We need a motorized XY stage for the upright industrial microscopes in our rental fleet, to replace the hand-moved one. Customers scan 150 mm wafers, so I want 154 x 154 mm of travel, 60 mm/s and a 10 kg payload. One microstep should be 0.05 µm or finer, and the axes square to one arcminute once calibrated. Light from above must reach the full travel, light from below at least the middle 110 x 110 mm. We'd build 200 a year.

It has to fit what we own. The microscope's carrier is 140 mm wide and takes countersunk M4 screws in mirrored groups 50 to 71 mm apart, plus two pins 84 mm apart. The limb is 165 mm wide, with its face 180 mm behind the optical axis; beside it, nothing may reach back past 220 mm. Keep the top face within 30 mm of the mounting face, and nothing more than 40 mm below it. At mid-travel the stage should fit in 450 mm wide by 370 mm deep, and weigh under 6 kg so one person can swap it. Our specimen inserts are made for a 190 x 143 mm pocket and get levelled from above at six points on a 173 x 123 mm pattern. Our controllers drive two-phase steppers at 24 V and 1 A with 256 microsteps, have 5 V logic and no encoder inputs, and use one 25-way D-sub cable.

It will work in clean, dry labs, but renters are rough. They'll run it into its ends at full speed and yank the cable with 100 N. Left-right must also move by hand with the power off, and they'll force that with 0.45 N m at the end of travel. None of this may break it. Stages get swapped between controllers, so the calibration has to travel with the stage. And our workshop must be able to change a motor without disturbing the guides.

# The design

**What the brief asks of each axis**

The controller settles the motor type. Resolution then settles the screw: 2 mm lead / (200 x 256) = 0.039 µm. A 5 mm lead would give 0.098 µm and fail. A 1 mm lead would need 3,600 rpm for 60 mm/s; 2 mm needs 1,800.

The load cases are 10 kg on the table, a full-speed run into an end, 0.45 N m at the hand control and 100 N on the cable.

**Three plates, with both drives on the middle one**

The base screws to the carrier, the middle plate runs front to back, and the top plate runs left to right. The obvious alternative puts the Y motor on the base, but then an internal cable flexes on every stroke. With both drives, the switches and the connector on the middle plate, nothing flexes inside; only the external cable follows Y. The price is that the Y axis carries its own drive.

The X drive lies across the front. A Y drive at table height would have to clear the table's sweep, 155.5 + 78.5 = 234 mm right of centre. With its 77 mm housing and the 211 mm to the left motor, that makes 522 mm against 450. So the Y drive hangs under the table's right side, upside down. It reaches 36 mm below the mounting face, and the stage is 400 mm wide.

The Y motor points forward. Turned end for end about its nut it would reach 198 + 78.5 = 276.5 mm behind the axis, past the 220 limit; as built, the tail reaches 200. A notch 187 mm wide in the middle plate stops 174.5 mm behind the axis at the buffer. Without it the plate would reach 198 and hit the limb.

**Two guides in 26 mm of height**

Ball rails of size 12 stand about 13 mm high with their carriages. Two layers would add 10 mm to this stack and make 36. Crossed roller guides are 8 mm high, and the top face comes out 26 mm above the mounting face.

A cage moves half the stroke, so it can be no longer than the rail less 78.5 mm. The 300 mm X rails take 215 mm cages and the 200 mm Y rails take 115 mm ones. Every roller stays between its rails at both ends of travel.

One outer rail of each guide bears on a shoulder, and set screws push the other inward. The rail sets are ordered ground to 18 ±0.02 mm, because the adjustable rail has only the play of its screw holes.

The middle plate is 4 mm thick under the X rails, too thin for a good M3 thread in aluminium. Fifty rail screws there and in the top plate run in stainless inserts.

**Screw, motor and what they can push**

Each axis has a NEMA 17 motor, a bellows coupling and a ground 8 x 2 ball screw with a preloaded nut. In line this is 329.5 mm long, which fits the 370 mm depth, so no belt is needed. A preloaded angular contact pair holds the screw at the motor end; the tail bearing floats.

At 0.05 N m and 90 percent efficiency the thrust is 2π x 0.05 x 0.9 / 0.002 = 140 N. Half the holding torque gives about 360 N, which I take as the peak.

Most of the energy is in the spinning parts. Rotor, coupling, screw and knob come to about 8 x 10⁻⁶ kg m², or 0.14 J at 188 rad/s. Table and payload add 0.02 J. At 140 N the axis can halt in 0.16 / 140 = 1.1 mm; I set the ramp at 1.2 mm.

**Ends of travel that survive renters**

A limit switch opens at 77 mm each way and a polyurethane buffer meets at 78.5, so the 1.2 mm halt fits before contact if the controller reacts within (1.5 - 1.2) / 60 = 5 ms. The switches are normally closed, so a broken wire stops the axis.

If the controller ignores the switch, the buffer takes the 0.16 J and the motor's continuing push. At an estimated 400 N/mm that is about 2.2 mm and under 900 N.

Forced fingers on a solid knob are worse: 2π x 0.45 x 0.9 / 0.002 = 1,270 N. The buffers are sleeves around the screw, so this force closes through nut, screw, drive blocks and the plate under them. The table's tongue sees only the drive's 360 N: 360 x 29 / (2.7 x 36² / 6) = 18 MPa in its thin neck.

**Holding the specimen insert**

The insert lies in a 3 mm recess on six levelling screws. A ball plunger of 5 to 7 N in the front left corner pushes it against the rear and right walls, so it lifts out without tools.

At 10 kg, assuming friction of 0.15, it holds to (3.5 + 0.15 x 98) / 10 = 1.8 m/s². The 1.2 mm halt needs 1.5 m/s², so neither axis is ramped down faster than that.

**Metal and processes at 200 a year**

The three large plates, the blocks and the brackets are 6061-T6, milled. Castings would need tooling, and the same seats milled afterwards. In steel the three large plates alone would break the 6 kg limit. These plates are roughed on both sides and rested before the rail seats are finished, so that they stay flat.

Covers are 1.21 mm 5052 sheet, laser-cut and folded. Strikers are stainless sheet and the knob is turned brass.

**Wiring and calibration**

Each motor and switch has its own lead and keyed plug on a small board behind the D-sub. The board also holds a memory chip with the stage's error map, so the calibration moves with the stage. A milled bracket carries the connector on the Y bed, so a pulled cable does not load the sheet cover.

**Assembly and a motor change**

1. Fit the X rails and table to the middle plate, push in the cages and set the preload.
2. Turn it over and do the same with the Y bed, rails and base.
3. Build each drive on the bench and lower it onto six dowels. Run the nut to the tail, where it centres itself, and tighten its flange through holes in the tail block.
4. Set the switches and strikers, then fit wiring and covers. Map the stage against a glass grid.

To change a motor, lift the drive off its dowels as one. The motor comes off on the bench with the coupling released through a window in the motor block. Guides, bearing preload and nut setting stay as they are; the stage is then mapped again.

**Check against the brief**

- Travel 154 x 154 mm: met, 77 mm each way to the switches.
- 60 mm/s: to be tested, and the 1.2 mm halt with it; 0.05 N m at 1,800 rpm depends on the driver.
- 10 kg: to be tested for sag at both ends of travel.
- Microstep: met, 0.039 µm.
- Controller: the two-phase motors are rated 1.3 A against its 1 A, memory and switches run on 5 V, there is no encoder, and one 25-way D-sub carries everything. Its pin assignment, its reading of the memory chip and its 5 ms reaction to a switch must be confirmed before release.
- Square to one arcminute: to be tested. The Y bed's dowels are 92 mm apart with 0.03 mm play, which alone allows 67 arcseconds. The error map has to correct it.
- Light: from above, missed for wide, low objectives (see the X cover below); only the axis itself is clear over the full travel. From below the window is 157 x 131 mm, so 110 x 110 is met; the last 11.5 mm at each end of Y gets reflected light only.
- Carrier and inserts: met; the carrier channel is 144 mm wide for 140, with M4 holes 50 to 71 mm apart and pins 84 mm apart. The recess is 190 x 143 mm, with its levelling screws at 173 x 123 mm.
- Limb and rear limits: met, 174.5 and 200 mm at the buffer, and about 2 mm more in a crash.
- Heights: met, 26 mm above and 36 mm below the mounting face.
- Size: met, 400 x 330 mm.
- Mass: 5 to 5.5 kg estimated against 6, to be weighed.
- Full-speed crash: to be tested.
- Forced hand control: missed. 1,270 N against a nut rated at 1,300 N leaves almost nothing, and at the tail end it tips the tail block, with 1,270 x 12 / (2 x 4.5) = 1,690 N on each of its two screws. The thrust bearings' static rating must be confirmed. The knob must get a clutch that slips at 0.2 N m, which holds the thrust by hand to 2π x 0.2 x 0.9 / 0.002 = 565 N, still four times what the motor gives at speed; it may make the knob longer but must not raise its inertia, or the axis can no longer halt in 1.2 mm. Its friction faces and spring have to be worked out, and the slip torque tried for wear.
- Cable pull: about 340 N on each bracket screw, to be tested.
- Hand movement, calibration on board and motor change: met, with a new map after a motor change.

At the rear end of Y the X cover comes within 16 mm of the optical axis and stands 16.5 mm above the top plate. Wide, low objectives can hit it. The X drive must move forward, by a distance to be worked out from the widest objective in the fleet; the Y motor already reaches further forward, so the cost is a longer tongue and shelf, and some mass.

Weak spots I accept:

- The guides have no seals.
- Y has no hand knob.
- There is no brake, so the plates must be blocked for transport.

The model that follows still has a solid knob and the X drive in its old place. Both hold up its release.

design.py (build123d, millimetres) builds the pieces and their assembly, and ends with product, the parts list, where each made piece names the folder of its shop programs. Its other words: bodies: what moves as one, the first standing still; joins: how the copies of a body hold; joints: a tree, each at 0 in the pose drawn; flexible: thin and springy; stops: copies that meet at the end of a range; couples: gears, screws, belts and cables; followers: pushed along until they touch; cables: drawn only; order: each copy with the way it comes from, and how far; show: about six seconds of the product at work; stands: false if it is held, hung or bolted down; mounted: what a wall, door or bench holds; planet: wheels on a carrier; part_of: the larger machine; carries: the load of its use; yearly: how many are made in a year; spec: the ratings, loads, sizes and flows of such a product; drives: what moves each axis; tools: tool points with their payload; unit: two parts of one bought reducer or screw. Part 1 of 3:

FILE: design.py
"""The base is screwed to the microscope. The middle plate runs along y on it and carries both drives and all wiring; the top plate runs along x.
Drive pieces share one frame: X along the screw from the motor block's inner face, Z away from the plate that carries the drive."""

import math

from build123d import *


TRAVEL = 77  # each way from the middle of the recess, to where a limit switch opens
OVERTRAVEL = 1.5  # from there to the buffer
END = TRAVEL + OVERTRAVEL
LEAD = 2
OPTICAL_Y = 14  # the optical axis, behind the middle of the recess as drawn; Y is at mid-travel when the two meet
HALF_WIDTH = 155.5  # of the top and middle plates
CORNER_R = 2.5  # milled inside corners
LEAD_IN = 0.5
SHEET = 1.21  # covers; also their inner bend radius
BEND = 2 * SHEET  # from a sheet's outside corner to the start of its bend

# Heights in the stage
BASE_Z = 36.5  # mounting face
MIDDLE_Z = 45  # underside
TOP_Z, TOP_T = 52, 10.5  # underside, thickness
X_RAIL_Z, Y_RAIL_Z = 49, 37  # lower faces of the guides

# Threads and holes
INSERT_D, INSERT_L, INSERT_SINK = 5, 3, 0.1  # steel thread insert, M3 in M5 x 0.5
PITCH = {2: 0.4, 2.5: 0.45, 3: 0.5, 4: 0.7, INSERT_D: 0.5}
CORE = {d: round(d - pitch, 2) for d, pitch in PITCH.items()}
CLEAR = {2: 2.4, 2.5: 2.9, 3: 3.4, 4: 4.5}
HEAD_BORE = {2: 4.2, 2.5: 4.8, 3: 6}
DOWEL_D, DOWEL_L = 3, 8
DOWEL_TIGHT, DOWEL_FREE, DOWEL_DEPTH, DOWEL_DRILL, DOWEL_DRILL_DEPTH = 2.98, 3.03, 5, 2.8, 6

# Crossed roller guides, size 3: 18 x 8 a set, holes at 25 pitch
# The sets are ground to width, as the rails that are set and the ball nuts only have the play of their screw holes.
# Their screws take 1.2 N m. They are M3 x 10, with 5 of thread in the plate; where the plate is too thin for that, M3 x 8 in a steel insert.
GUIDE_W, GUIDE_TOLERANCE, RAIL_W, RAIL_H = 18, 0.02, 8.3, 8
RAIL_PITCH, RAIL_HOLE_Y, RAIL_GRIP = 25, 3.5, 4.9
RAIL_TAP = 3.9  # depth of an insert's blind thread
ROLLER_D, ROLLER_PITCH = 3, 5
CAGE_T, CAGE_H = 0.8, 7
END_STOP_Y, END_STOP_D, END_STOP_H, END_STOP_L = 4.5, 7, 2, 4
X_RAIL_L, Y_RAIL_L = 300, 200
X_CAGE_L, Y_CAGE_L = 215, 115
X_GUIDE_IN, Y_GUIDE_IN = 72.5, 88  # backs of the inner rails
X_GUIDE_OUT, Y_GUIDE_OUT = X_GUIDE_IN + GUIDE_W, Y_GUIDE_IN + GUIDE_W
X_GUIDE_MID, Y_GUIDE_MID = X_GUIDE_IN + GUIDE_W / 2, Y_GUIDE_IN + GUIDE_W / 2
RELIEF = 0.5  # between a rail and the plate that passes it
X_RAIL_HOLES = [RAIL_PITCH * (k + 0.5) - X_RAIL_L / 2 for k in range(X_RAIL_L // RAIL_PITCH)]
Y_RAIL_HOLES = [RAIL_PITCH * (k + 0.5) - Y_RAIL_L / 2 for k in range(Y_RAIL_L // RAIL_PITCH)]

# Drive frames; the Y drive is the X drive turned over
X_SCREW_Y, X_SCREW_Z, X_BLOCK_X = -116, 62, -157
Y_SCREW_X, Y_SCREW_Z, Y_BLOCK_Y = 135, 21.5, -154
X_DRIVE = Location((X_BLOCK_X, X_SCREW_Y, X_SCREW_Z))
Y_DRIVE = Location(Plane((Y_SCREW_X, Y_BLOCK_Y, Y_SCREW_Z), x_dir=(0, 1, 0), z_dir=(0, 0, -1)))
DRIVES = [(X_DRIVE, -1), (Y_DRIVE, 1)]  # each with the sign of its outer side along its own Y
DRIVE_L = 270.5  # motor block to end plate
FOOT = 12  # screw axis above the face that the blocks stand on
COVER_TOP = 17  # above the screw axis
BOSS = COVER_TOP - SHEET
COVER_SCREWS = [(37.5, 7), (265, 7)]
COVER_TAP = 3.5

# Stepper motor, NEMA 17
MOTOR_S, MOTOR_L, MOTOR_FRONT, MOTOR_REAR = 42.3, 34, 8, 9
MOTOR_PITCH, MOTOR_PILOT, MOTOR_PILOT_H = 31, 22, 2
MOTOR_CAP_CORNER, MOTOR_STACK_CORNER, MOTOR_REAR_BORE = 4.5, 8, 9.5
MOTOR_SHAFT_D, MOTOR_SHAFT_L, MOTOR_TIE_L = 5, 24, 26
MOTOR_HOLES = [(a * MOTOR_PITCH / 2, b * MOTOR_PITCH / 2) for a in (-1, 1) for b in (-1, 1)]
MOTOR_TAP = 4.5  # depth of the four M3 threads in its flange
LEAD_EXIT_X, LEAD_EXIT_D, LEAD_LANE = -48.5, 5, 24.2  # where the motor's cable starts
FLAT = 0.5  # depth of the flats on shafts

# Motor block
BLOCK_S, BLOCK_L = 42, 20

# Its nose and bores
NOSE_L, NOSE_W, NOSE_R, WING_L, BOSS_X = 42, 24, 7, 30, 34
PILOT_BORE, PILOT_DEPTH = 22.1, 2.5
COUPLING_BORE, COUPLING_BORE_END, SHOULDER_BORE = 20, 24, 14
MOTOR_SCREW_SINK = 4
WING_Y, WING_GRIP = 16.5, 20.5
WING_HOLES = [(x, s * WING_Y) for x in (3.5, 26) for s in (-1, 1)]
WING_DOWELS = [(20.5, s * WING_Y) for s in (-1, 1)]
WINDOW_D = 6  # for the key of the coupling's set screw
RETAINER_W, RETAINER_H, RETAINER_T, RETAINER_R, RETAINER_BORE, RETAINER_TAP = 26, 23, 3.04, 3, 11, 6
RETAINER_HOLES = [(a * 9, b * 7.5) for a in (-1, 1) for b in (-1, 1)]

# Ball screw 8 x 2 with its bearings and coupling
SCREW_D, JOURNAL_D, COLLAR_D, COLLAR_L, DRIVE_END_D, STEM_D = 8, 6, 9.5, 3, 4, 5
DRIVE_END_X, LOCK_THREAD_X, LOCK_THREAD_END = 14, 22.5, 28
THRUST_D, THRUST_W = 17, 6  # 706 angular contact bearing
TAIL_D, TAIL_W, TAIL_BEARING_X = 15, 5, 263  # 696 bearing
NIP = 0.4  # the outer rings stand so far out of the nose, so that the retainer clamps them
COLLAR_X, SEAT_DEPTH = NOSE_L + NIP, 2 * THRUST_W - NIP
SEAT_X = NOSE_L - SEAT_DEPTH
SPACER_L, SPACER_BORE, SPACER_EDGE = 3, 6.03, 0.2
LOCK_NUT_AF, LOCK_NUT_H = 10, 3
CIRCLIP_GROOVE, CIRCLIP_SLOT, CIRCLIP_T = 5.7, 0.8, 0.7
TAIL_END_X, STEM_END_X = 270, 286.5
COUPLING_X, COUPLING_L, COUPLING_D, COUPLING_HUB = -4, 26, 16, 8
COUPLING_SCREWS = [(COUPLING_X + COUPLING_HUB / 2, MOTOR_SHAFT_D), (COUPLING_X + COUPLING_L - COUPLING_HUB / 2, DRIVE_END_D)]
NUT_D, NUT_L, NUT_FLANGE_D, NUT_FLANGE_T, NUT_FLATS, NUT_PCD = 14, 16, 27, 4, 18, 21
NUT_HOLES = [(NUT_PCD / 2 * math.cos(math.radians(a)), NUT_PCD / 2 * math.sin(math.radians(a))) for a in (30, 150, 210, 330)]

# Nut brackets, built about the nut's axis
# Two dowels fix each on its plate. The nut floats 0.2 each way on its flange screws, which are tightened when it has centred itself on the screw.
NUT_X = 149  # middle of a bracket at mid-travel
BRACKET_L, BRACKET_H, BRACKET_IN, BRACKET_OUT = 20, 19, 13.5, 14
BRACKET_BORE, BRACKET_SEAT, SCREW_PASSAGE, NUT_TAP = 14.5, 13, 10, 7
LUG_L, LUG_END, LUG_Z, LUG_T, LUG_Y, LUG_PITCH = 36, 21, TOP_Z + TOP_T - X_SCREW_Z, 6, 17.7, 7
LUG_X = (BRACKET_L - LUG_L) / 2  # the lug reaches toward the motor, away from the nut's flange
LUG_HOLES, LUG_DOWELS = ([(LUG_X + LUG_PITCH * k, LUG_Y) for k in places] for places in ((-1, 0, 1), (-2, 2)))
ARM_T, ARM_FOOT_L, ARM_FOOT_Y, ARM_Y = 7, 54, (-61, -41), -55
ARM_HOLES, ARM_DOWELS = ([(s * x, ARM_Y) for s in (-1, 1)] for x in (14, 22))

# Limit switches and strikers
# The switch has a long stroke. Its roller's top stands 15.3 above the holes; it opens at 13.3 +-0.6 and bottoms at 11.6.
# Its plate slides across the travel to set the depth, and the striker along the travel to set the switching point.
SWITCH_L, SWITCH_H, SWITCH_T, SWITCH_BELOW, SWITCH_PITCH, SWITCH_HOLE, TERMINAL_H = 13.3, 6.5, 5.3, 1.5, 6.5, 2.2, 2.5
LEVER_HINGE, LEVER_L, LEVER_W, LEVER_LIFT, LEVER_SWING = (-5.4, 5.3), 10.8, 3.2, 24.5, 21.8
WHEEL_D, WHEEL_RISE, PLUNGER_X, PLUNGER_D = 4.8, 3.4, -1.5, 1.6
STRIKER_T, STRIKER_W, STRIKER_TAIL, STRIKER_HEEL, STRIKER_RAMP, RAMP_ANGLE = 0.91, 16, 5, 7, 8, 30
STRIKER_SCREWS, STRIKER_SLOT, STRIKER_TAP, STRIKER_LEDGE = {-1: -4.5, 1: 7.5}, (-2, 1), 4, 0.8  # toward the motor, toward the tail
SWITCH_PRESSED = 12.2  # on the striker's flat: 1.1 past opening and 0.6 short of the bottom
SWITCH_LAG = 1.8  # as it opens, its middle is so far behind the ramp's heel
SWITCH_X = {end: NUT_X + x + end * (TRAVEL + STRIKER_HEEL - SWITCH_LAG) for end, x in STRIKER_SCREWS.items()}
SWITCH_Y = BRACKET_OUT + STRIKER_T + SWITCH_PRESSED
SWITCH_HOLES = [(s * SWITCH_PITCH / 2, 0) for s in (-1, 1)]
SWITCH_PLATE_L, SWITCH_PLATE_Y, SWITCH_PLATE_T, SWITCH_PLATE_R, SWITCH_SETTING = 31, (-4, 8.5), 3.42, 1.5, 1
SWITCH_PLATE_SLOTS = [(s * 11, 2.5) for s in (-1, 1)]
WASHER_D, WASHER_T = 7, 0.5  # captive on the plates' screws: it keeps their tips inside the shelf, under which the base's rails pass

# Buffers: polyurethane sleeves round the ball screw. One rides in the bracket and meets the retainer; the nut's flange meets the other, in the tail block
PAD_D, PAD_BORE, PAD_L, PAD_SEAT_D, PAD_SEAT = 14, 10, 19, 13.8, 4

# Tail block and end plate
TAIL_L, TAIL_SEAT = 14, 8
TAIL_X = DRIVE_L - TAIL_L
TAIL_HOLES, TAIL_DOWELS = [(266, s * WING_Y) for s in (-1, 1)], [(260, s * 15) for s in (-1, 1)]
BLOCK_DOWELS = WING_DOWELS + TAIL_DOWELS  # reamed in the set-up that cuts the guide's shoulder, so the screw lies parallel to it
END_T, END_OUT, END_IN, END_BELOW, END_BORE, END_SINK, END_TAP = 5, 34, 22.8, 17.5, 7, 2.2, 4
END_SCREWS = [(a * 10, b * 14) for a in (-1, 1) for b in (-1, 1)]
END_FACE_HOLES = [(-30, s * 11.5) for s in (-1, 1)]  # spare M2.5 threads
END_TOP_HOLES = (-17.5, 17.5)
END_PIN_HOLE, END_PIN_D = (-15, 11.5), 1.6
SPARE_TAP = 4

# Lead guard and knob
GUARD_T, GUARD_H, GUARD_GAP, GUARD_SINK, GUARD_TAP = 8, 21, 0.3, 4, 5
GUARD_SCREWS = [(-9, s * 6.8) for s in (-1, 1)]
GUARD_WAY_W, GUARD_WAY_DEPTH = 7, 6.3
KNOB_D, KNOB_L, KNOB_GAP, KNOB_EDGE = 22, 15, 1, 0.8
KNOB_BORE, KNOB_BORE_DEPTH, KNOB_DRILL, KNOB_DRILL_DEPTH = 5.02, 11, 4.8, 11.8
KNOB_GROOVES, KNOB_GROOVE_R, KNOB_GROOVE_DEPTH = [(5.7, 6.8), (11.6, 11.6)], 1.5, 0.6
KNOB_X = DRIVE_L + END_T + KNOB_GAP
KNOB_SCREW_Z = sum(KNOB_GROOVES[0]) / 2

# Top plate, heights from its underside
TOP_FRONT, TOP_REAR = -82, 92.5
RECESS_L, RECESS_W, RECESS_DEPTH, RECESS_R = 190, 143, 3, 6
WINDOW_L, WINDOW_W, WINDOW_R = 157, 131, 5
HOLLOW_L, HOLLOW_H = 285, 3.5  # the underside is hollowed round the window
TOP_SEAT = X_RAIL_Z + RAIL_H - TOP_Z
LEVEL_HOLES = [(a * 86.5, b * 61.5) for a in (-1, 1) for b in (-1, 0, 1)]  # turned from above, through key holes in the insert
# A ball plunger in the front left corner, behind the X cover, presses the insert against the rear and right walls
DETENT_L, DETENT_BALL, DETENT_STROKE, DETENT_WALL, DETENT_BELOW, DETENT_NOTCH = 7, 1.5, 0.4, 13, 2.2, 4
DETENT_PLAN = Location((RECESS_R - RECESS_L / 2, RECESS_R - RECESS_W / 2, 0), (0, 0, -135)) * Pos(RECESS_R + DETENT_WALL, 0)  # X points out of its hole
DETENT_MOUTH, DETENT_TAP = DETENT_PLAN * Location((0, 0, TOP_T - DETENT_BELOW), (0, 90, 0)), DETENT_WALL + 2 * PITCH[3]
KEY_HOLES, KEY_HOLE_D = [(-101 + 30 * k, X_GUIDE_OUT - RAIL_HOLE_Y) for k in range(4)], 3.2  # a key reaches the rear rail's screws through these
TOP_SPARE_HOLES = [(-151.5, 88.5), (9, 88.5)]
TOP_PINS, TOP_PIN_D, TOP_PIN_L, TOP_PIN_HOLE = [(-131, 88.5), (124, 88.5)], 2.5, 5, 2.48
TOP_SIDE_HOLE = (-42.5, 5)
TONGUE_X, TONGUE_W, TONGUE_END, TONGUE_BOSS, TONGUE_T, TONGUE_TAP = X_BLOCK_X + NUT_X + LUG_X, LUG_L, -102, -93.5, 2.7, 7
TONGUE_HOLES, TONGUE_DOWELS = ([(X_BLOCK_X + NUT_X + x, X_SCREW_Y + y) for x, y in holes] for holes in (LUG_HOLES, LUG_DOWELS))
TOP_RAIL_HOLES = [(x, s * (X_GUIDE_IN + RAIL_HOLE_Y)) for s in (-1, 1) for x in X_RAIL_HOLES]

# Middle plate, heights from its underside
MIDDLE_T, MIDDLE_FRONT, MIDDLE_REAR = 6.5, -93, 119.5
NOTCH_X, NOTCH_Y, NOTCH_R = 93.5, 96, 5  # room for the microscope's limb
OPENING_W, OPENING_L, OPENING_Y = 100, 152, 1
LOBE_L, LOBE_W = 139, 29
MIDDLE_SEAT = X_RAIL_Z - MIDDLE_Z
FRONT_WALL_H, WALL_IN, POCKET_X = 14.3, 83.5, 153
REAR_WALL_H, PRELOAD_WALL_X, X_PRELOAD_Z = MIDDLE_SEAT + RAIL_H, 120, 9
X_PRELOAD = X_RAIL_HOLES[1:-1]
RAIL_GUARD_T, RAIL_GUARD_PLAY = 2.28, 0.2
RAIL_GUARD_HOLES = [(x, RAIL_HOLE_Y - X_GUIDE_OUT) for x in (X_RAIL_HOLES[0], X_RAIL_HOLES[-1])]
MIDDLE_X_HOLES = [(x, RAIL_HOLE_Y - X_GUIDE_OUT) for x in X_RAIL_HOLES[1:-1]] + [(x, X_GUIDE_OUT - RAIL_HOLE_Y) for x in X_RAIL_HOLES]
Y_END_HOLES, Y_MID_HOLES = [Y_RAIL_HOLES[0], Y_RAIL_HOLES[-1]], Y_RAIL_HOLES[1:-1]  # the end holes lie under the X rails
MIDDLE_Y_ENDS, MIDDLE_Y_HOLES = ([(s * (Y_GUIDE_OUT - RAIL_HOLE_Y), y) for s in (-1, 1) for y in holes] for holes in (Y_END_HOLES, Y_MID_HOLES))

# X cover
X_COVER_FRONT, X_COVER_LIP, COVER_GAP = X_SCREW_Y - END_OUT, 15, 0.3
X_COVER_BOTTOM = MIDDLE_Z + 1  # the base's rails pass under this edge
FRONT_SCREWS, FRONT_SCREW_Z = [-150.5 + 127.25 * k for k in range(3)], 6.5

# The middle plate's shelf under that cover
SHELF_T, SHELF_FRONT = X_SCREW_Z - FOOT - MIDDLE_Z, X_COVER_FRONT + SHEET
SHELF_START, SHELF_END, SHELF_FLARE = X_BLOCK_X + COVER_GAP, X_BLOCK_X + DRIVE_L, 4
RIB_X, RIB_IN, POST_IN, POST_X = (-78, 42), -137.5, -143, (-145.5, 101)
WIRE_WAY_Y, WIRE_WAY_FLOOR = (-147, -141.5), 8.3
DROP_X = 107.5  # the notch through which the X wires go down
CLIP_HOLES, CLIP_L, CLIP_W, CLIP_T = [(x, -139.5) for x in (-60, 25)], 10.5, 8, 1.5

# Preload strip of the Y guide
STRIP_W, STRIP_HOLES = 9, (-68, -32, 0, 32, 68)
STRIP_X = -Y_GUIDE_OUT - RELIEF - STRIP_W / 2
MIDDLE_STRIP_HOLES = [(STRIP_X, y) for y in STRIP_HOLES]

# Base plate, about the optical axis, heights from its mounting face
BASE_T, APERTURE_D, APERTURE_NOTCH_R, APERTURE_NOTCH_Y = 8, 85, 14, -35
BASE_REAR, BASE_NOTCH_X = 89, 75
BASE_HALF, FLANGE_X, FLANGE_H = Y_GUIDE_IN + RAIL_W, 72, 5
MOUNT_HOLES = [(s * x, y) for s in (-1, 1) for x, y in ((25, 41), (34.5, 41), (35.5, 49), (35.5, 57.5), (25.5, 83), (30.5, -45), (35.5, -47.5), (35.5, -55.5))]
MOUNT_D, MOUNT_SINK = 4.3, 9  # ISO 10642 M4 into the microscope's stage carrier
MOUNT_PINS, MOUNT_PIN_D = [(s * 42, 23) for s in (-1, 1)], 3.5
BASE_RAIL_HOLES = [(s * (Y_GUIDE_IN + RAIL_HOLE_Y), y) for s in (-1, 1) for y in Y_RAIL_HOLES]
BASE_ARM_HOLES, BASE_ARM_DOWELS = ([(Y_SCREW_X + y, Y_BLOCK_Y + NUT_X + x) for x, y in holes] for holes in (ARM_HOLES, ARM_DOWELS))
ARM_TAP = 8.2
ARM_Z = Y_SCREW_Z - BASE_Z + FLANGE_H  # the flange's underside, in the Y drive's frame

# Y cover and tray
Y_COVER_OUT, Y_COVER_TOP, Y_COVER_IN, Y_COVER_NOTCH = 184, 44, 107, (153.5, -124)
Y_COVER_SCREWS = [(158, -119.5), (158, 113.5)]
FRONT_FLAP_X, REAR_FLAP_X, RETURN_X = 156.5, 158.5, 170
TOP_WIDENS, FLAP_WIDENS = BEND + 0.6, BEND + 1.2  # from the outer wall; the corners are relieved so far
CROSSING_Y, CROSSING_X, CROSSING_ROOM = (-147, -136.5), 114, 2  # the X leads cross here, with room to draw their plugs through
CROSSING_NOTCH = (CROSSING_Y[0] - CROSSING_ROOM, CROSSING_Y[1] + CROSSING_ROOM)
LEAD_NOTCH_W, LEAD_NOTCH_H = 6, 8  # behind the lead guard
TRAY_X, TRAY_WALL, TRAY_Z = (110, 173), 17.5, Y_SCREW_Z - COVER_TOP
Y_COVER_BOTTOM = TRAY_Z - SHEET

# Y bed, in the Y drive's frame; but for its tab beside the knob
BED_START, BED_OUT, BED_WIDE_X, BED_T, BED_BAY, BED_WAY_DEPTH, BED_TAP = 0.5, 33, 28, 6, (66, 234), 7.5, 5.3
BED_IN, BED_BACK, BED_STEP = Y_GUIDE_OUT - Y_SCREW_X, Y_SCREW_Z - MIDDLE_Z, Y_SCREW_Z - Y_COVER_TOP + SHEET
BED_HOLES = [(x, y) for x in (94, 156, 218) for y in (-23, 12)]
BED_DOWELS = [(x, -23) for x in (110, 202)]
BED_COVER_HOLES = [(y - Y_BLOCK_Y, x - Y_SCREW_X) for x, y in Y_COVER_SCREWS]
BED_RIM, BED_BAY_R, BED_CHANNEL, BED_CHANNEL_DEPTH = 21, 7, (189, 221, 26, 31.5), 2  # the switches stand on the rim, and the rear one's lead lies in its channel
BED_CLIP_HOLES, BED_LOOM_HOLE = [(204, 24)], (40, 29)
BED_TIP_HOLES, BED_TIP_DEPTH = [(y - Y_BLOCK_Y, x - Y_SCREW_X) for x, y in RAIL_GUARD_HOLES[1:]], 1  # room for the tip of the rail guard's right screw

# 25-way D-sub, IEC 60807-3, shell size B
DSUB_Y, DSUB_Z = -17, 32.5
DSUB_FLANGE, DSUB_SHELL, DSUB_LOCKS, DSUB_CUTOUT = (53, 12.5, 0.8), (39.6, 9, 6), 47.04, (41, 10.5, 2)
DSUB_PINS = [(2.77 * (k - 6), 1.42) for k in range(13)] + [(2.77 * (k - 5.5), -1.42) for k in range(12)]
LOCK_AF, LOCK_H, LOCK_STUD, DSUB_BODY = 5, 4.8, 7.9, 6
LOCK_HOLES = [(s * DSUB_LOCKS / 2, 0) for s in (-1, 1)]

# Connector bracket, about the D-sub's flange: it takes the stage cable's pull into the Y bed
CONNECTOR_L, CONNECTOR_Y, CONNECTOR_NOTCH, CONNECTOR_FOOT_X = 102, (-5.5, 9.5), (20.5, 5.3), 36
CONNECTOR_H = Y_COVER_OUT - SHEET - DSUB_FLANGE[2] - Y_SCREW_X - BED_OUT  # from the flange to the bed's edge
CONNECTOR_HOLES, CONNECTOR_SINK, CONNECTOR_TAP = [(s * x, 5.5) for s in (-1, 1) for x in (40, 47)], 3.2, 6.2
CONNECTOR_LEG_W, CONNECTOR_LEG_END = 9, -17.5  # its leg holds the loom

# Memory board, sockets and leads
BOARD_L, BOARD_Y, BOARD_R, BOARD_T, BOARD_HOLE, DSUB_PIN_HOLE, SOCKET_PIN_HOLE = 70, (-13.75, 7.5), 2, 1.6, 3.2, 1, 0.75
BOARD_SCREWS, BOARD_SCREW_HOLE = [(s * 31, 2.5) for s in (-1, 1)], 2.7
MOTOR_SOCKETS = [12.5, -12.5]  # X, Y
SWITCH_SOCKETS = [22, 29.5, -22, -29.5]  # X left, X right, Y front, Y rear
SOCKET_Y, SOCKET_PITCH, SOCKET_END, SOCKET_DEPTH, SOCKET_H, SOCKET_WALL = -7.5, 2, 1.95, (-6.25, 1.35), 4.8, 0.5  # JST PH, side entry
PLUG_IN, PLUG_OUT, PLUG_GRIP = 4.8, 2, 0.06
MEMORY_BODY, MEMORY_SPAN, MEMORY_LEG, MEMORY_PITCH, MEMORY_Y = (4.4, 3, 1.1), 6.4, (0.25, 0.15), 0.65, 4.8  # TSSOP-8, between the D-sub's pins and the board's edge
MOTOR_CABLE_D, SWITCH_LEAD_D = 3, 2
LOOM_D, LOOM_CLIP_W, LOOM_CLIP_T, LOOM_CLIP_X, LOOM_CLIP_TAB = 7, 8, 1, 7.8, 3.5

ABOVE, BELOW, LEFT, RIGHT, FRONT, REAR = (0, 0, 1), (0, 0, -1), (-1, 0, 0), (1, 0, 0), (0, -1, 0), (0, 1, 0)
DOWN = (Align.CENTER, Align.CENTER, Align.MAX)
UP = (Align.CENTER, Align.CENTER, Align.MIN)


def facing(point, way):
    """A place whose Z points along way: out of a hole's mouth, or from a screw's shank to its head."""
    return Location(Plane(point, z_dir=way))


def at_height(points, z, way=ABOVE):
    return [facing((x, y, z), way) for x, y in points]


def below(points):
    return at_height(points, 0, BELOW)


def across(points, x, way):
    return [facing((x, y, z), (way, 0, 0)) for y, z in points]


def in_plan(frame, points):
    """Points of a drive's frame in the stage's plan."""
    return [tuple((frame * Pos(x, y)).position)[:2] for x, y in points]


def switch_plates(outer):
    """In a drive's frame, each with its Y toward the screw."""
    return [Location((x, outer * SWITCH_Y, -FOOT), (0, 0, 90 + outer * 90)) for x in SWITCH_X.values()]


def switch_plate_holes(outer):
    return [hole for place in switch_plates(outer) for hole in in_plan(place, SWITCH_PLATE_SLOTS)]


def socket_pins(ways):
    return [SOCKET_PITCH * (k - (ways - 1) / 2) for k in range(ways)]


def span(x0, x1, y0, y1, radius=0, mode=Mode.ADD):
    """A rectangle of the open sketch, by its sides."""
    with Locations(((x0 + x1) / 2, (y0 + y1) / 2)):
        if radius:
            RectangleRounded(abs(x1 - x0), abs(y1 - y0), radius, mode=mode)
        else:
            Rectangle(abs(x1 - x0), abs(y1 - y0), mode=mode)


def round_corners(sketch, corners, radius):
    fillet([v for v in sketch.vertices() if any(math.dist((v.X, v.Y), c) < 0.01 for c in corners)], radius)


def drilled(places, d, depth):
    with Locations(*places):
        Cylinder(d / 2, depth, align=DOWN, mode=Mode.SUBTRACT)


def core_depth(size, depth):
    """How deep the tap drill goes for a blind thread."""
    return round(depth + 1.6 * PITCH[size], 1)


def tapped(places, size, depth):
    """Blind threads, with the tap drill's hole below them."""
    drilled(places, size, depth)
    drilled(places, CORE[size], core_depth(size, depth))


def counterbored(places, size, sink, depth):
    drilled(places, CLEAR[size], depth)
    drilled(places, HEAD_BORE[size], sink)


def dowelled(places, d):
    """Blind reamed holes, with the drill's hole below them."""
    drilled(places, d, DOWEL_DEPTH)
    drilled(places, DOWEL_DRILL, DOWEL_DRILL_DEPTH)


def seat(place, d, depth):
    """A bore with a lead-in."""
    drilled([place], d, depth)
    with Locations(place):
        Cone(d / 2, d / 2 + LEAD_IN, LEAD_IN, align=DOWN, mode=Mode.SUBTRACT)


# ---------------------------------------------------------------- plates


def make_base_plate():
    """Built about the optical axis, on its mounting face."""
    with BuildPart() as base:
        with BuildSketch(Plane.XY.offset(-FLANGE_H)) as plan:
            Rectangle(2 * BASE_HALF, Y_RAIL_L)
            span(-BASE_NOTCH_X, BASE_NOTCH_X, BASE_REAR, Y_RAIL_L, NOTCH_R, Mode.SUBTRACT)
            Circle(APERTURE_D / 2, mode=Mode.SUBTRACT)
            with Locations((0, APERTURE_NOTCH_Y)):
                Circle(APERTURE_NOTCH_R, mode=Mode.SUBTRACT)
        extrude(amount=FLANGE_H + BASE_T)
        with BuildSketch():  # channel for the stage carrier
            Rectangle(2 * FLANGE_X, Y_RAIL_L)
        extrude(amount=-FLANGE_H, mode=Mode.SUBTRACT)
        with BuildSketch(Plane.XY.offset(Y_RAIL_Z - BASE_Z)):  # rail seats
            for s in (-1, 1):
                span(s * Y_GUIDE_IN, s * BASE_HALF, -Y_RAIL_L / 2, Y_RAIL_L / 2)
        extrude(amount=BASE_T, mode=Mode.SUBTRACT)
        with Locations(*at_height(MOUNT_HOLES, BASE_T)):
            CounterSinkHole(MOUNT_D / 2, MOUNT_SINK / 2, BASE_T, 90)
        drilled(at_height(MOUNT_PINS, BASE_T), MOUNT_PIN_D, BASE_T)
        drilled(at_height(BASE_RAIL_HOLES, BASE_T), 3, BASE_T + FLANGE_H)
        tapped(at_height(BASE_ARM_HOLES, -FLANGE_H, BELOW), 4, ARM_TAP)
        dowelled(at_height(BASE_ARM_DOWELS, -FLANGE_H, BELOW), DOWEL_TIGHT)
    return base.part


def make_middle_plate():
    """The saddle: Y guide below, X guide and X drive on top. Built on its underside."""
    with BuildPart() as plate:
        with BuildSketch():
            span(-HALF_WIDTH, HALF_WIDTH, MIDDLE_FRONT, MIDDLE_REAR)
            span(-NOTCH_X, NOTCH_X, NOTCH_Y, 2 * MIDDLE_REAR, NOTCH_R, Mode.SUBTRACT)
            with Locations((0, OPENING_Y)):
                SlotOverall(OPENING_L, OPENING_W, rotation=90, mode=Mode.SUBTRACT)
            with Locations((0, OPTICAL_Y)):
                SlotOverall(LOBE_L, LOBE_W, mode=Mode.SUBTRACT)
        extrude(amount=MIDDLE_T)
        with BuildSketch():  # shelf for the X drive
            Polygon((SHELF_START, SHELF_FRONT), (SHELF_END, SHELF_FRONT), (SHELF_END, MIDDLE_FRONT), (-HALF_WIDTH, MIDDLE_FRONT), (SHELF_START, MIDDLE_FRONT - SHELF_FLARE), align=None)
            span(DROP_X, HALF_WIDTH, 2 * SHELF_FRONT, RIB_IN, CORNER_R, Mode.SUBTRACT)
            with Locations((SHELF_END, MIDDLE_FRONT - CORNER_R)):  # lets the end plate into the corner
                Circle(CORNER_R, mode=Mode.SUBTRACT)
        extrude(amount=SHELF_T)
        with BuildSketch():  # front wall: the shoulder of the X guide
            span(-HALF_WIDTH, HALF_WIDTH, MIDDLE_FRONT, -WALL_IN)
        extrude(amount=FRONT_WALL_H)
        with BuildSketch() as raised:  # rear wall, and the rib and posts that take the X cover's screws
            span(-HALF_WIDTH, HALF_WIDTH, WALL_IN, TOP_REAR)
            span(-PRELOAD_WALL_X, PRELOAD_WALL_X, TOP_REAR, NOTCH_Y)
            round_corners(raised, [(s * PRELOAD_WALL_X, TOP_REAR) for s in (-1, 1)], CORNER_R)
            span(*RIB_X, SHELF_FRONT, RIB_IN)
            span(SHELF_START, POST_X[0], SHELF_FRONT, POST_IN)
            span(POST_X[1], DROP_X, SHELF_FRONT, POST_IN)
        extrude(amount=REAR_WALL_H)
        with BuildSketch(Plane.XY.offset(WIRE_WAY_FLOOR)):
            span(*RIB_X, *WIRE_WAY_Y)
        extrude(amount=REAR_WALL_H, mode=Mode.SUBTRACT)
        with BuildSketch(Plane.XY.offset(MIDDLE_SEAT)):  # seats of the fixed X rails; the rear one has room to be set
            for s, back in ((-1, X_GUIDE_OUT), (1, X_GUIDE_OUT + RELIEF)):
                span(-POCKET_X, POCKET_X, s * X_GUIDE_IN, s * back, CORNER_R)
                span(-HALF_WIDTH, HALF_WIDTH, s * X_GUIDE_IN, s * WALL_IN)
                span(-HALF_WIDTH, 0, s * X_GUIDE_IN, s * back)  # open to the left, where the cages go in
        extrude(amount=FRONT_WALL_H, mode=Mode.SUBTRACT)
        with BuildSketch(Plane.XY.offset(MIDDLE_SEAT - RELIEF)):  # the top plate's rails pass here
            for s in (-1, 1):
                span(-HALF_WIDTH, HALF_WIDTH, s * (X_GUIDE_IN - RELIEF), s * X_GUIDE_MID)
        extrude(amount=FRONT_WALL_H, mode=Mode.SUBTRACT)
        with BuildSketch():  # and the base's rails here
            for s in (-1, 1):
                span(s * (Y_GUIDE_IN - RELIEF), s * Y_GUIDE_MID, SHELF_FRONT, MIDDLE_REAR)
        extrude(amount=RELIEF, mode=Mode.SUBTRACT)
        drilled(below(MIDDLE_X_HOLES + MIDDLE_Y_ENDS), INSERT_D, MIDDLE_SEAT)
        drilled(below(RAIL_GUARD_HOLES), 2, MIDDLE_SEAT)
        drilled(below(MIDDLE_Y_HOLES + MIDDLE_STRIP_HOLES + in_plan(Y_DRIVE, BED_HOLES)), 3, MIDDLE_T)
        drilled(below(in_plan(X_DRIVE, WING_HOLES + TAIL_HOLES + switch_plate_holes(-1))), 3, SHELF_T)
        drilled(below(in_plan(X_DRIVE, BLOCK_DOWELS) + in_plan(Y_DRIVE, BED_DOWELS)), DOWEL_TIGHT, MIDDLE_T)
        tapped(at_height(CLIP_HOLES, REAR_WALL_H), 2, COVER_TAP)
        drilled([facing((x, NOTCH_Y, X_PRELOAD_Z), REAR) for x in X_PRELOAD], 3, NOTCH_Y - X_GUIDE_OUT)
        tapped([facing((x, SHELF_FRONT, FRONT_SCREW_Z), FRONT) for x in FRONT_SCREWS], 2, COVER_TAP)
        tapped(across([(X_SCREW_Y + y, X_SCREW_Z + z - MIDDLE_Z) for y, z in END_SCREWS if z < 0], SHELF_END, 1), 2, END_TAP)
    return plate.part


def make_top_plate():
    """Takes the insert in its recess. Built on its underside."""
    with BuildPart() as plate:
        with BuildSketch() as plan:
            span(-HALF_WIDTH, HALF_WIDTH, TOP_FRONT, TOP_REAR)
            span(TONGUE_X - TONGUE_W / 2, TONGUE_X + TONGUE_W / 2, TONGUE_END, TOP_FRONT)  # reaches under the X cover to the nut
            round_corners(plan, [(TONGUE_X + s * TONGUE_W / 2, TOP_FRONT) for s in (-1, 1)], WINDOW_R)
            RectangleRounded(WINDOW_L, WINDOW_W, WINDOW_R, mode=Mode.SUBTRACT)
            with Locations(DETENT_PLAN):  # a face square to the plunger's hole
                span(0, 3 * DETENT_NOTCH, -DETENT_NOTCH, 2 * DETENT_NOTCH, CORNER_R, Mode.SUBTRACT)
        extrude(amount=TOP_T)
        with BuildSketch(Plane.XY.offset(TOP_T)):
            RectangleRounded(RECESS_L, RECESS_W, RECESS_R)
        extrude(amount=-RECESS_DEPTH, mode=Mode.SUBTRACT)
        with BuildSketch():
            Rectangle(HOLLOW_L, 2 * X_GUIDE_IN)
        extrude(amount=HOLLOW_H, mode=Mode.SUBTRACT)
        for height, start in ((TOP_SEAT, X_GUIDE_IN), (TOP_SEAT + RELIEF, X_GUIDE_MID)):  # rail seats, and room over the fixed rails
            with BuildSketch():
                span(-HALF_WIDTH, HALF_WIDTH, start, TOP_REAR)
                span(-HALF_WIDTH, HALF_WIDTH, TONGUE_BOSS, -start)
            extrude(amount=height, mode=Mode.SUBTRACT)
        with BuildSketch():  # the tongue passes over the front wall
            span(-HALF_WIDTH, HALF_WIDTH, TONGUE_BOSS, -X_GUIDE_MID - 1)
        extrude(amount=TOP_T - TONGUE_T, mode=Mode.SUBTRACT)
        drilled(at_height(LEVEL_HOLES, TOP_T), 4, TOP_T)
        drilled(at_height(KEY_HOLES, TOP_T), KEY_HOLE_D, TOP_T)
        drilled(at_height(TOP_SPARE_HOLES, TOP_T), 2.5, TOP_T)
        drilled(at_height(TOP_PINS, TOP_T), TOP_PIN_HOLE, TOP_T)
        tapped(at_height(TONGUE_HOLES, TOP_T), 3, TONGUE_TAP)
        drilled(at_height(TONGUE_DOWELS, TOP_T), DOWEL_TIGHT, TOP_T)
        tapped(at_height(TOP_RAIL_HOLES, TOP_SEAT, BELOW), INSERT_D, RAIL_TAP)
        tapped([DETENT_MOUTH], 3, DETENT_TAP)
        tapped(across([TOP_SIDE_HOLE], HALF_WIDTH, 1), 3, SPARE_TAP)
    return plate.part


def make_rail_guard():
    """Covers the front rail where the top plate leaves it bare. Built about its line of screws."""
    with BuildPart() as guard:
        with BuildSketch() as plan:
            end, front = POCKET_X - RAIL_GUARD_PLAY, RAIL_GUARD_PLAY - RAIL_HOLE_Y
            span(-end, end, front, X_GUIDE_OUT - RAIL_HOLE_Y - WALL_IN)
            round_corners(plan, [(-end, front), (end, front)], CORNER_R)
            with Locations(*[(x, 0) for x, y in RAIL_GUARD_HOLES]):
                Circle(CLEAR[2] / 2, mode=Mode.SUBTRACT)
        extrude(amount=RAIL_GUARD_T)
    return guard.part


def make_preload_strip():
    """Its set screws push the left outer Y rail inward"""
    with BuildPart() as strip:
        Box(STRIP_W, Y_RAIL_L, RAIL_H, align=UP)
        counterbored(at_height([(0, y) for y in STRIP_HOLES], 0, BELOW), 3, RAIL_H - RAIL_GRIP, RAIL_H)
        drilled(across([(y, RAIL_H / 2) for y in Y_RAIL_HOLES], STRIP_W / 2, 1), 3, STRIP_W)
    return strip.part


def bed_edge_holes():
    """For the connector bracket."""
    return [facing((DSUB_Y + y - Y_BLOCK_Y, BED_OUT, Y_SCREW_Z - DSUB_Z - z), REAR) for y, z in CONNECTOR_HOLES]


def make_y_bed():
    """Hangs under the middle plate and carries the Y drive. Its inner edge is the shoulder of the Y guide."""
    step_x, tab_x, tab_y = MIDDLE_FRONT - Y_BLOCK_Y, Y_COVER_NOTCH[1] - Y_BLOCK_Y + RELIEF, Y_COVER_NOTCH[0] - Y_SCREW_X - RELIEF
    with BuildPart() as bed:
        with BuildSketch(Plane.XY.offset(-FOOT)) as plan:
            span(BED_START, DRIVE_L, -BLOCK_S / 2, BLOCK_S / 2)
            span(BED_WIDE_X, DRIVE_L, 0, BED_OUT)
            span(step_x, DRIVE_L, BED_IN, 0)
            round_corners(plan, [(BED_WIDE_X, BLOCK_S / 2), (step_x, -BLOCK_S / 2)], CORNER_R)
        extrude(amount=BED_BACK + FOOT)
        with BuildSketch(Plane.XY.offset(BED_STEP)):  # the Y cover lies flush in this step
            span(0, DRIVE_L, BED_IN, BED_OUT)
            span(tab_x, DRIVE_L, BED_IN, tab_y, mode=Mode.SUBTRACT)
        extrude(amount=-FOOT, mode=Mode.SUBTRACT)
        with BuildSketch(Plane.XY.offset(BED_STEP - SHEET)):  # the tab beside the knob
            span(0, step_x, BED_IN, BED_OUT)
        extrude(amount=-FOOT, mode=Mode.SUBTRACT)
        with BuildSketch(Plane.XY.offset(BED_BACK + BED_T)):  # thinned between the pads
            span(*BED_BAY, 2 * BED_IN, BED_RIM, BED_BAY_R)
        extrude(amount=FOOT, mode=Mode.SUBTRACT)
        with BuildSketch(Plane.XY.offset(-FOOT)):  # channel for the rear switch's lead
            span(*BED_CHANNEL, CORNER_R)
        extrude(amount=-BED_CHANNEL_DEPTH, mode=Mode.SUBTRACT)
        with BuildSketch(Plane.XY.offset(-FOOT)):  # way for the X wires
            span(CROSSING_Y[0] - Y_BLOCK_Y, CROSSING_Y[1] - Y_BLOCK_Y, BED_IN, BED_OUT)
        extrude(amount=-BED_WAY_DEPTH, mode=Mode.SUBTRACT)
        drilled(at_height(BED_HOLES, -FOOT), CLEAR[3], FOOT)
        drilled(at_height(BED_TIP_HOLES, BED_BACK, BELOW), CLEAR[3], BED_TIP_DEPTH)
        drilled(at_height(BED_DOWELS, -FOOT), DOWEL_FREE, FOOT)
        drilled(at_height(BLOCK_DOWELS, -FOOT), DOWEL_TIGHT, FOOT)
        tapped(at_height([*WING_HOLES, *TAIL_HOLES, *switch_plate_holes(1), BED_LOOM_HOLE], -FOOT), 3, BED_TAP)
        tapped(bed_edge_holes(), 3, CONNECTOR_TAP)
        tapped(at_height(BED_CLIP_HOLES, -FOOT), 2, COVER_TAP)
        tapped(at_height(BED_COVER_HOLES, BED_STEP, BELOW), 2, COVER_TAP)
        tapped(across([(y, z) for y, z in END_SCREWS if z < 0], DRIVE_L, 1), 2, END_TAP)
    return bed.part


# ---------------------------------------------------------------- drives


def make_motor_block():
    """Takes the motor at one end and the thrust bearings at the other, with the coupling between them."""
    with BuildPart() as block:
        Box(BLOCK_L, BLOCK_S, BLOCK_S, align=(Align.MAX, Align.CENTER, Align.CENTER))
        with BuildSketch(Plane.XY.offset(-FOOT)) as plan:  # nose with its wings
            span(0, WING_L, -BLOCK_S / 2, BLOCK_S / 2)
            span(WING_L, NOSE_L, -NOSE_W / 2, NOSE_W / 2)
            round_corners(plan, [(WING_L, s * NOSE_W / 2) for s in (-1, 1)], NOSE_R)
        extrude(amount=2 * FOOT)
        with BuildSketch(Plane.XY.offset(FOOT)):  # the cover lies on this boss
            span(BOSS_X, NOSE_L, -NOSE_W / 2, NOSE_W / 2)
        extrude(amount=BOSS - FOOT)
        motor_face, nose_face = facing((-BLOCK_L, 0, 0), LEFT), facing((NOSE_L, 0, 0), RIGHT)
        seat(motor_face, PILOT_BORE, PILOT_DEPTH)  # NEMA 17 pilot
        drilled([motor_face], COUPLING_BORE, BLOCK_L + COUPLING_BORE_END)
        drilled([nose_face], SHOULDER_BORE, NOSE_L)
        seat(nose_face, THRUST_D, SEAT_DEPTH)
        counterbored(across(MOTOR_HOLES, 0, 1), 3, MOTOR_SCREW_SINK, BLOCK_L)  # NEMA 17 screw square
        tapped(across(RETAINER_HOLES, NOSE_L, 1), 2.5, RETAINER_TAP)
        counterbored(at_height(WING_HOLES, FOOT), 3, 2 * FOOT - WING_GRIP, 2 * FOOT)
        dowelled(at_height(WING_DOWELS, -FOOT, BELOW), DOWEL_FREE)
        drilled(at_height([(COUPLING_SCREWS[1][0], 0)], FOOT), WINDOW_D, FOOT)
        tapped(at_height(COVER_SCREWS[:1], BOSS), 2, COVER_TAP)
        tapped([facing((x, s * BLOCK_S / 2, z), (0, s, 0)) for s in (-1, 1) for x, z in GUARD_SCREWS], 2.5, GUARD_TAP)
    return block.part


def make_tail_block():
    """The tail bearing floats in its bore, and a wall parts it from the buffer. Built about its outer face"""
    with BuildPart() as block:
        with BuildSketch(Plane.XY.offset(-FOOT)):
            span(-TAIL_L, 0, -BLOCK_S / 2, BLOCK_S / 2)
        extrude(amount=FOOT + BOSS)
        seat(facing((0, 0, 0), RIGHT), TAIL_D, TAIL_SEAT)
        seat(facing((-TAIL_L, 0, 0), LEFT), PAD_SEAT_D, PAD_SEAT)
        drilled([facing((0, 0, 0), RIGHT)], SCREW_PASSAGE, TAIL_L)
        drilled(across(NUT_HOLES, 0, 1), CLEAR[3], TAIL_L)  # a straight driver reaches the nut's flange screws through these
        dowelled(at_height([(x - DRIVE_L, y) for x, y in TAIL_DOWELS], -FOOT, BELOW), DOWEL_FREE)
        counterbored(at_height([(x - DRIVE_L, y) for x, y in TAIL_HOLES], BOSS), 3, FOOT + BOSS - WING_GRIP, FOOT + BOSS)
        tapped(at_height([(x - DRIVE_L, y) for x, y in COVER_SCREWS[1:]], BOSS), 2, COVER_TAP)
        tapped(across([(y, z) for y, z in END_SCREWS if z > 0], 0, 1), 2, END_TAP)
    return block.part


def make_end_plate():
    with BuildPart() as plate:
        with BuildSketch(Plane.YZ):
            span(-END_OUT, END_IN, -END_BELOW, COVER_TOP)
            Circle(END_BORE / 2, mode=Mode.SUBTRACT)
        extrude(amount=END_T)
        counterbored(across(END_SCREWS, END_T, 1), 2, END_SINK, END_T)
        drilled(across(END_FACE_HOLES, END_T, 1), 2.5, END_T)
        drilled(across([END_PIN_HOLE], END_T, 1), END_PIN_D, END_T)
        tapped(at_height([(END_T / 2, y) for y in END_TOP_HOLES], COVER_TOP), 2.5, SPARE_TAP)
    return plate.part


def make_lead_guard():
    """The bar beside a motor: the leads run inside it. Built on its inner face, Z outward."""
    with BuildPart() as guard:
        with BuildSketch():
            span(-BLOCK_L - MOTOR_L, -GUARD_GAP, -GUARD_H / 2, GUARD_H / 2)
        extrude(amount=GUARD_T)
        with BuildSketch():  # stands clear of the motor
            span(-BLOCK_L - MOTOR_L, 1 - BLOCK_L, -GUARD_H / 2, GUARD_H / 2)
        extrude(amount=RELIEF, mode=Mode.SUBTRACT)
        with BuildSketch():
            SlotCenterPoint((0, 0), (LEAD_EXIT_X, 0), GUARD_WAY_W)
        extrude(amount=GUARD_WAY_DEPTH, mode=Mode.SUBTRACT)
        counterbored(at_height(GUARD_SCREWS, GUARD_T), 2.5, GUARD_SINK, GUARD_T)
    return guard.part


def striker_holes(outer):
    return [facing((x, outer * BRACKET_OUT, 0), (0, outer, 0)) for x in STRIKER_SCREWS.values()]


def nut_seat(outer, bottom):
    """What both nut brackets have: the ledge that the strikers slide on, the bores for nut and buffer, and the threads."""
    with BuildSketch(Plane.XY.offset(bottom)) as ledge:
        span(-BRACKET_L / 2, BRACKET_L / 2, 0, outer * (BRACKET_OUT + STRIKER_LEDGE))
    extrude(ledge.sketch, -STRIKER_W / 2 - bottom)
    mouth = facing((BRACKET_L / 2, 0, 0), RIGHT)
    seat(mouth, BRACKET_BORE, BRACKET_SEAT)
    seat(facing((-BRACKET_L / 2, 0, 0), LEFT), PAD_SEAT_D, PAD_SEAT)
    drilled([mouth], SCREW_PASSAGE, BRACKET_L)
    tapped(across(NUT_HOLES, BRACKET_L / 2, 1), 3, NUT_TAP)
    tapped(striker_holes(outer), 3, STRIKER_TAP)


def make_x_nut_bracket():
    """Its lug is dowelled and screwed onto the top plate's tongue"""
    with BuildPart() as bracket:
        with BuildSketch():
            span(-BRACKET_L / 2, BRACKET_L / 2, -BRACKET_OUT, BRACKET_IN)
        extrude(amount=BRACKET_H / 2, both=True)
        with BuildSketch(Plane.XY.offset(LUG_Z)) as lug:
            span(-BRACKET_L / 2, BRACKET_L / 2, 0, BRACKET_IN)
            span(LUG_X - LUG_L / 2, LUG_X + LUG_L / 2, BRACKET_IN, LUG_END)
            round_corners(lug, [(-BRACKET_L / 2, BRACKET_IN)], WINDOW_R)
        extrude(amount=LUG_T)
        nut_seat(-1, -BRACKET_H / 2)
        drilled(at_height(LUG_HOLES, LUG_Z + LUG_T), CLEAR[3], LUG_T)
        drilled(at_height(LUG_DOWELS, LUG_Z + LUG_T), DOWEL_FREE, LUG_T)
    return bracket.part

def make_y_nut_bracket():
    """Its arm passes under the guide and is dowelled and screwed to the base"""
    with BuildPart() as bracket:
        with BuildSketch(Plane.XY.offset(ARM_Z)) as plan:
            span(-BRACKET_L / 2, BRACKET_L / 2, ARM_FOOT_Y[1], 0)
            span(-ARM_FOOT_L / 2, ARM_FOOT_L / 2, *ARM_FOOT_Y)
            round_corners(plan, [(s * BRACKET_L / 2, ARM_FOOT_Y[1]) for s in (-1, 1)], WINDOW_R)
        extrude(amount=ARM_T)
        with BuildSketch(Plane.YZ):
            span(-BRACKET_IN, BRACKET_OUT, ARM_Z, BRACKET_H / 2)
        extrude(amount=BRACKET_L / 2, both=True)
        nut_seat(1, ARM_Z)
        drilled(at_height(ARM_HOLES, ARM_Z + ARM_T), CLEAR[4], ARM_T)
        drilled(at_height(ARM_DOWELS, ARM_Z + ARM_T), DOWEL_FREE, ARM_T)
    return bracket.part


def make_retainer():
    """Clamps the outer rings of the thrust bearings, and meets the buffer"""
    with BuildPart() as retainer:
        with BuildSketch():
            RectangleRounded(RETAINER_W, RETAINER_H, RETAINER_R)
            Circle(RETAINER_BORE / 2, mode=Mode.SUBTRACT)
            with Locations(*RETAINER_HOLES):
                Circle(CLEAR[2.5] / 2, mode=Mode.SUBTRACT)
        extrude(amount=RETAINER_T)
    return retainer.part


def make_bearing_spacer():
    """Between the lock nut and the inner rings"""
    with BuildPart() as spacer:
        Cylinder(COLLAR_D / 2, SPACER_L, align=UP)
        Hole(SPACER_BORE / 2)
        chamfer(spacer.edges().filter_by(GeomType.CIRCLE), SPACER_EDGE)
    return spacer.part


def make_striker():
    """Its ramp presses a switch's roller in, and its flat holds it there. The slot sets the switching point. Built about its screw"""
    angle = math.radians(RAMP_ANGLE)
    with BuildPart() as striker:
        with BuildSketch(Plane.XZ):
            with BuildLine():
                heel = Vector(STRIKER_HEEL, STRIKER_T / 2)
                FilletPolyline((-STRIKER_TAIL, heel.Y), heel, heel + Vector(math.cos(angle), -math.sin(angle)) * STRIKER_RAMP, radius=1.5 * STRIKER_T)
            trace(line_width=STRIKER_T)
        extrude(amount=STRIKER_W / 2, both=True)
        with BuildSketch():
            SlotCenterPoint((sum(STRIKER_SLOT) / 2, 0), (STRIKER_SLOT[1], 0), CLEAR[3])
        extrude(amount=STRIKER_T, mode=Mode.SUBTRACT)
    return striker.part


def make_switch_plate():
    """Carries a limit switch. Its slots set how deep the striker presses the roller. Built about the switch's holes"""
    with BuildPart() as plate:
        with BuildSketch():
            span(-SWITCH_PLATE_L / 2, SWITCH_PLATE_L / 2, *SWITCH_PLATE_Y, SWITCH_PLATE_R)
            with Locations(*SWITCH_PLATE_SLOTS):
                SlotCenterToCenter(2 * SWITCH_SETTING, CLEAR[3], rotation=90, mode=Mode.SUBTRACT)
        extrude(amount=SWITCH_PLATE_T)
        drilled(at_height(SWITCH_HOLES, SWITCH_PLATE_T), 2, SWITCH_PLATE_T)
    return plate.part


def make_stop_pad():
    """The buffer, cut from polyurethane tube of 50 Shore D"""
    with BuildPart() as pad:
        Cylinder(PAD_D / 2, PAD_L, align=UP)
        Hole(PAD_BORE / 2)
    return pad.part


def make_knob():
    with BuildPart() as knob:
        Cylinder(KNOB_D / 2, KNOB_L, align=UP)
        rims = knob.edges().filter_by(GeomType.CIRCLE).sort_by(Axis.Z)
        chamfer(rims[-1], KNOB_EDGE)
        chamfer(knob.edges().filter_by(GeomType.CIRCLE).sort_by(Axis.Z)[0], LEAD_IN)
        with BuildSketch(Plane.XZ):
            centre = KNOB_D / 2 - KNOB_GROOVE_DEPTH + KNOB_GROOVE_R
            for start, end in KNOB_GROOVES:
                with Locations((centre, (start + end) / 2)):
                    SlotOverall(end - start + 2 * KNOB_GROOVE_R, 2 * KNOB_GROOVE_R, rotation=90) if end > start else Circle(KNOB_GROOVE_R)
        revolve(axis=Axis.Z, mode=Mode.SUBTRACT)
        seat(facing((0, 0, 0), BELOW), KNOB_BORE, KNOB_BORE_DEPTH)
        drilled([facing((0, 0, 0), BELOW)], KNOB_DRILL, KNOB_DRILL_DEPTH)
        drilled([facing((KNOB_D / 2, 0, KNOB_SCREW_Z), RIGHT)], 3, KNOB_D / 2)  # set screw, underneath
    return knob.part


def make_wire_clip():
    """Lies across the wire channel"""
    with BuildPart() as clip:
        with BuildSketch():
            span(-CLIP_W / 2, CLIP_W / 2, 2.5 - CLIP_L, 2.5, 1.5)
            Circle(CLEAR[2] / 2, mode=Mode.SUBTRACT)
        extrude(amount=CLIP_T)
    return clip.part


# ---------------------------------------------------------------- covers


def folded(points):
    """The section of a folded sheet whose outside follows these square corners, with the metal on their left."""
    with BuildSketch() as section:
        ways = [(Vector(b) - Vector(a)).normalized() for a, b in zip(points, points[1:])]
        lefts = [Vector(-w.Y, w.X) * SHEET for w in ways]
        inside = [tuple(Vector(p) + shift)[:2] for p, shift in zip(points, [lefts[0], *(a + b for a, b in zip(lefts, lefts[1:])), lefts[-1]])]
        Polygon(*points, *inside[::-1], align=None)
        round_corners(section, inside[1:-1], SHEET)
        round_corners(section, points[1:-1], 2 * SHEET)
    return section.sketch


def make_x_cover():
    """In the X drive's frame. The lip behind leaves a slot for the top plate's tongue."""
    rear, bottom = MIDDLE_FRONT - X_SCREW_Y, X_COVER_BOTTOM - X_SCREW_Z
    with BuildPart() as cover:
        section = folded([(rear, COVER_TOP - X_COVER_LIP), (rear, COVER_TOP), (-END_OUT, COVER_TOP), (-END_OUT, bottom)])
        extrude(Plane.YZ.offset(COVER_GAP) * section, DRIVE_L - 2 * COVER_GAP, dir=RIGHT)
        drilled(at_height(COVER_SCREWS, COVER_TOP), CLEAR[2], SHEET)
        drilled([facing((x - X_BLOCK_X, -END_OUT, MIDDLE_Z + FRONT_SCREW_Z - X_SCREW_Z), FRONT) for x in FRONT_SCREWS], CLEAR[2], SHEET)
    return cover.part


def make_y_cover():
    """Top, return and both end flaps fold from the outer wall. Built in the stage's frame."""
    front, rear = Y_BLOCK_Y, MIDDLE_REAR
    with BuildPart() as cover:
        section = folded([(RETURN_X, Y_COVER_BOTTOM), (Y_COVER_OUT, Y_COVER_BOTTOM), (Y_COVER_OUT, Y_COVER_TOP), (RETURN_X, Y_COVER_TOP)])
        extrude(Plane.XZ.offset(-front - BEND) * section, rear - front - 2 * BEND, dir=REAR)
        with BuildSketch(Plane.XY.offset(Y_COVER_TOP)):
            span(Y_COVER_NOTCH[0], Y_COVER_OUT - TOP_WIDENS, front, rear)
            span(Y_COVER_IN, Y_COVER_NOTCH[0], front, Y_COVER_NOTCH[1])
            span(Y_COVER_IN, CROSSING_X, *CROSSING_NOTCH, mode=Mode.SUBTRACT)
        extrude(amount=-SHEET)
        section = folded([(FRONT_FLAP_X, front), (Y_COVER_OUT, front), (Y_COVER_OUT, rear), (REAR_FLAP_X, rear)])
        extrude(Plane.XY.offset(Y_COVER_BOTTOM + BEND) * section, Y_COVER_TOP - Y_COVER_BOTTOM - 2 * BEND, dir=ABOVE)
        for y, edge in ((front, FRONT_FLAP_X), (rear - SHEET, REAR_FLAP_X)):  # beyond their bends the flaps widen to close the ends
            with BuildSketch(Plane.XZ.offset(-y)):
                span(edge, Y_COVER_OUT - FLAP_WIDENS, Y_COVER_BOTTOM, Y_COVER_TOP - SHEET - COVER_GAP)
            extrude(amount=-SHEET)
        with BuildSketch(Plane.XZ.offset(-front)):  # for the Y motor's cable
            span(FRONT_FLAP_X, FRONT_FLAP_X + LEAD_NOTCH_W, Y_SCREW_Z - LEAD_NOTCH_H / 2, Y_SCREW_Z + LEAD_NOTCH_H / 2)
        extrude(amount=-SHEET, mode=Mode.SUBTRACT)
        with BuildSketch(Plane.YZ.offset(Y_COVER_OUT)):  # panel cut-out of the D-sub
            with Locations((DSUB_Y, DSUB_Z)):
                RectangleRounded(*DSUB_CUTOUT)
            with Locations(*[(DSUB_Y + s * DSUB_LOCKS / 2, DSUB_Z) for s in (-1, 1)]):
                Circle(BOARD_HOLE / 2)
        extrude(amount=-SHEET, mode=Mode.SUBTRACT)
        drilled(at_height(Y_COVER_SCREWS, Y_COVER_TOP), CLEAR[2], SHEET)
    return cover.part


def make_y_tray():
    """Closes the Y drive from below, and leaves a slot for the nut bracket's arm. In the Y drive's frame"""
    inner, outer = (x - Y_SCREW_X for x in TRAY_X)
    with BuildPart() as tray:
        section = folded([(outer, COVER_TOP), (inner, COVER_TOP), (inner, COVER_TOP - TRAY_WALL)])
        extrude(Plane.YZ.offset(SHEET + COVER_GAP) * section, DRIVE_L - SHEET - 2 * COVER_GAP, dir=RIGHT)
        drilled(at_height(COVER_SCREWS, COVER_TOP), CLEAR[2], SHEET)
    return tray.part


def connector_leg_hole():
    return facing(((CONNECTOR_LEG_W - CONNECTOR_L) / 2, CONNECTOR_LEG_END, -DSUB_BODY / 2), FRONT)
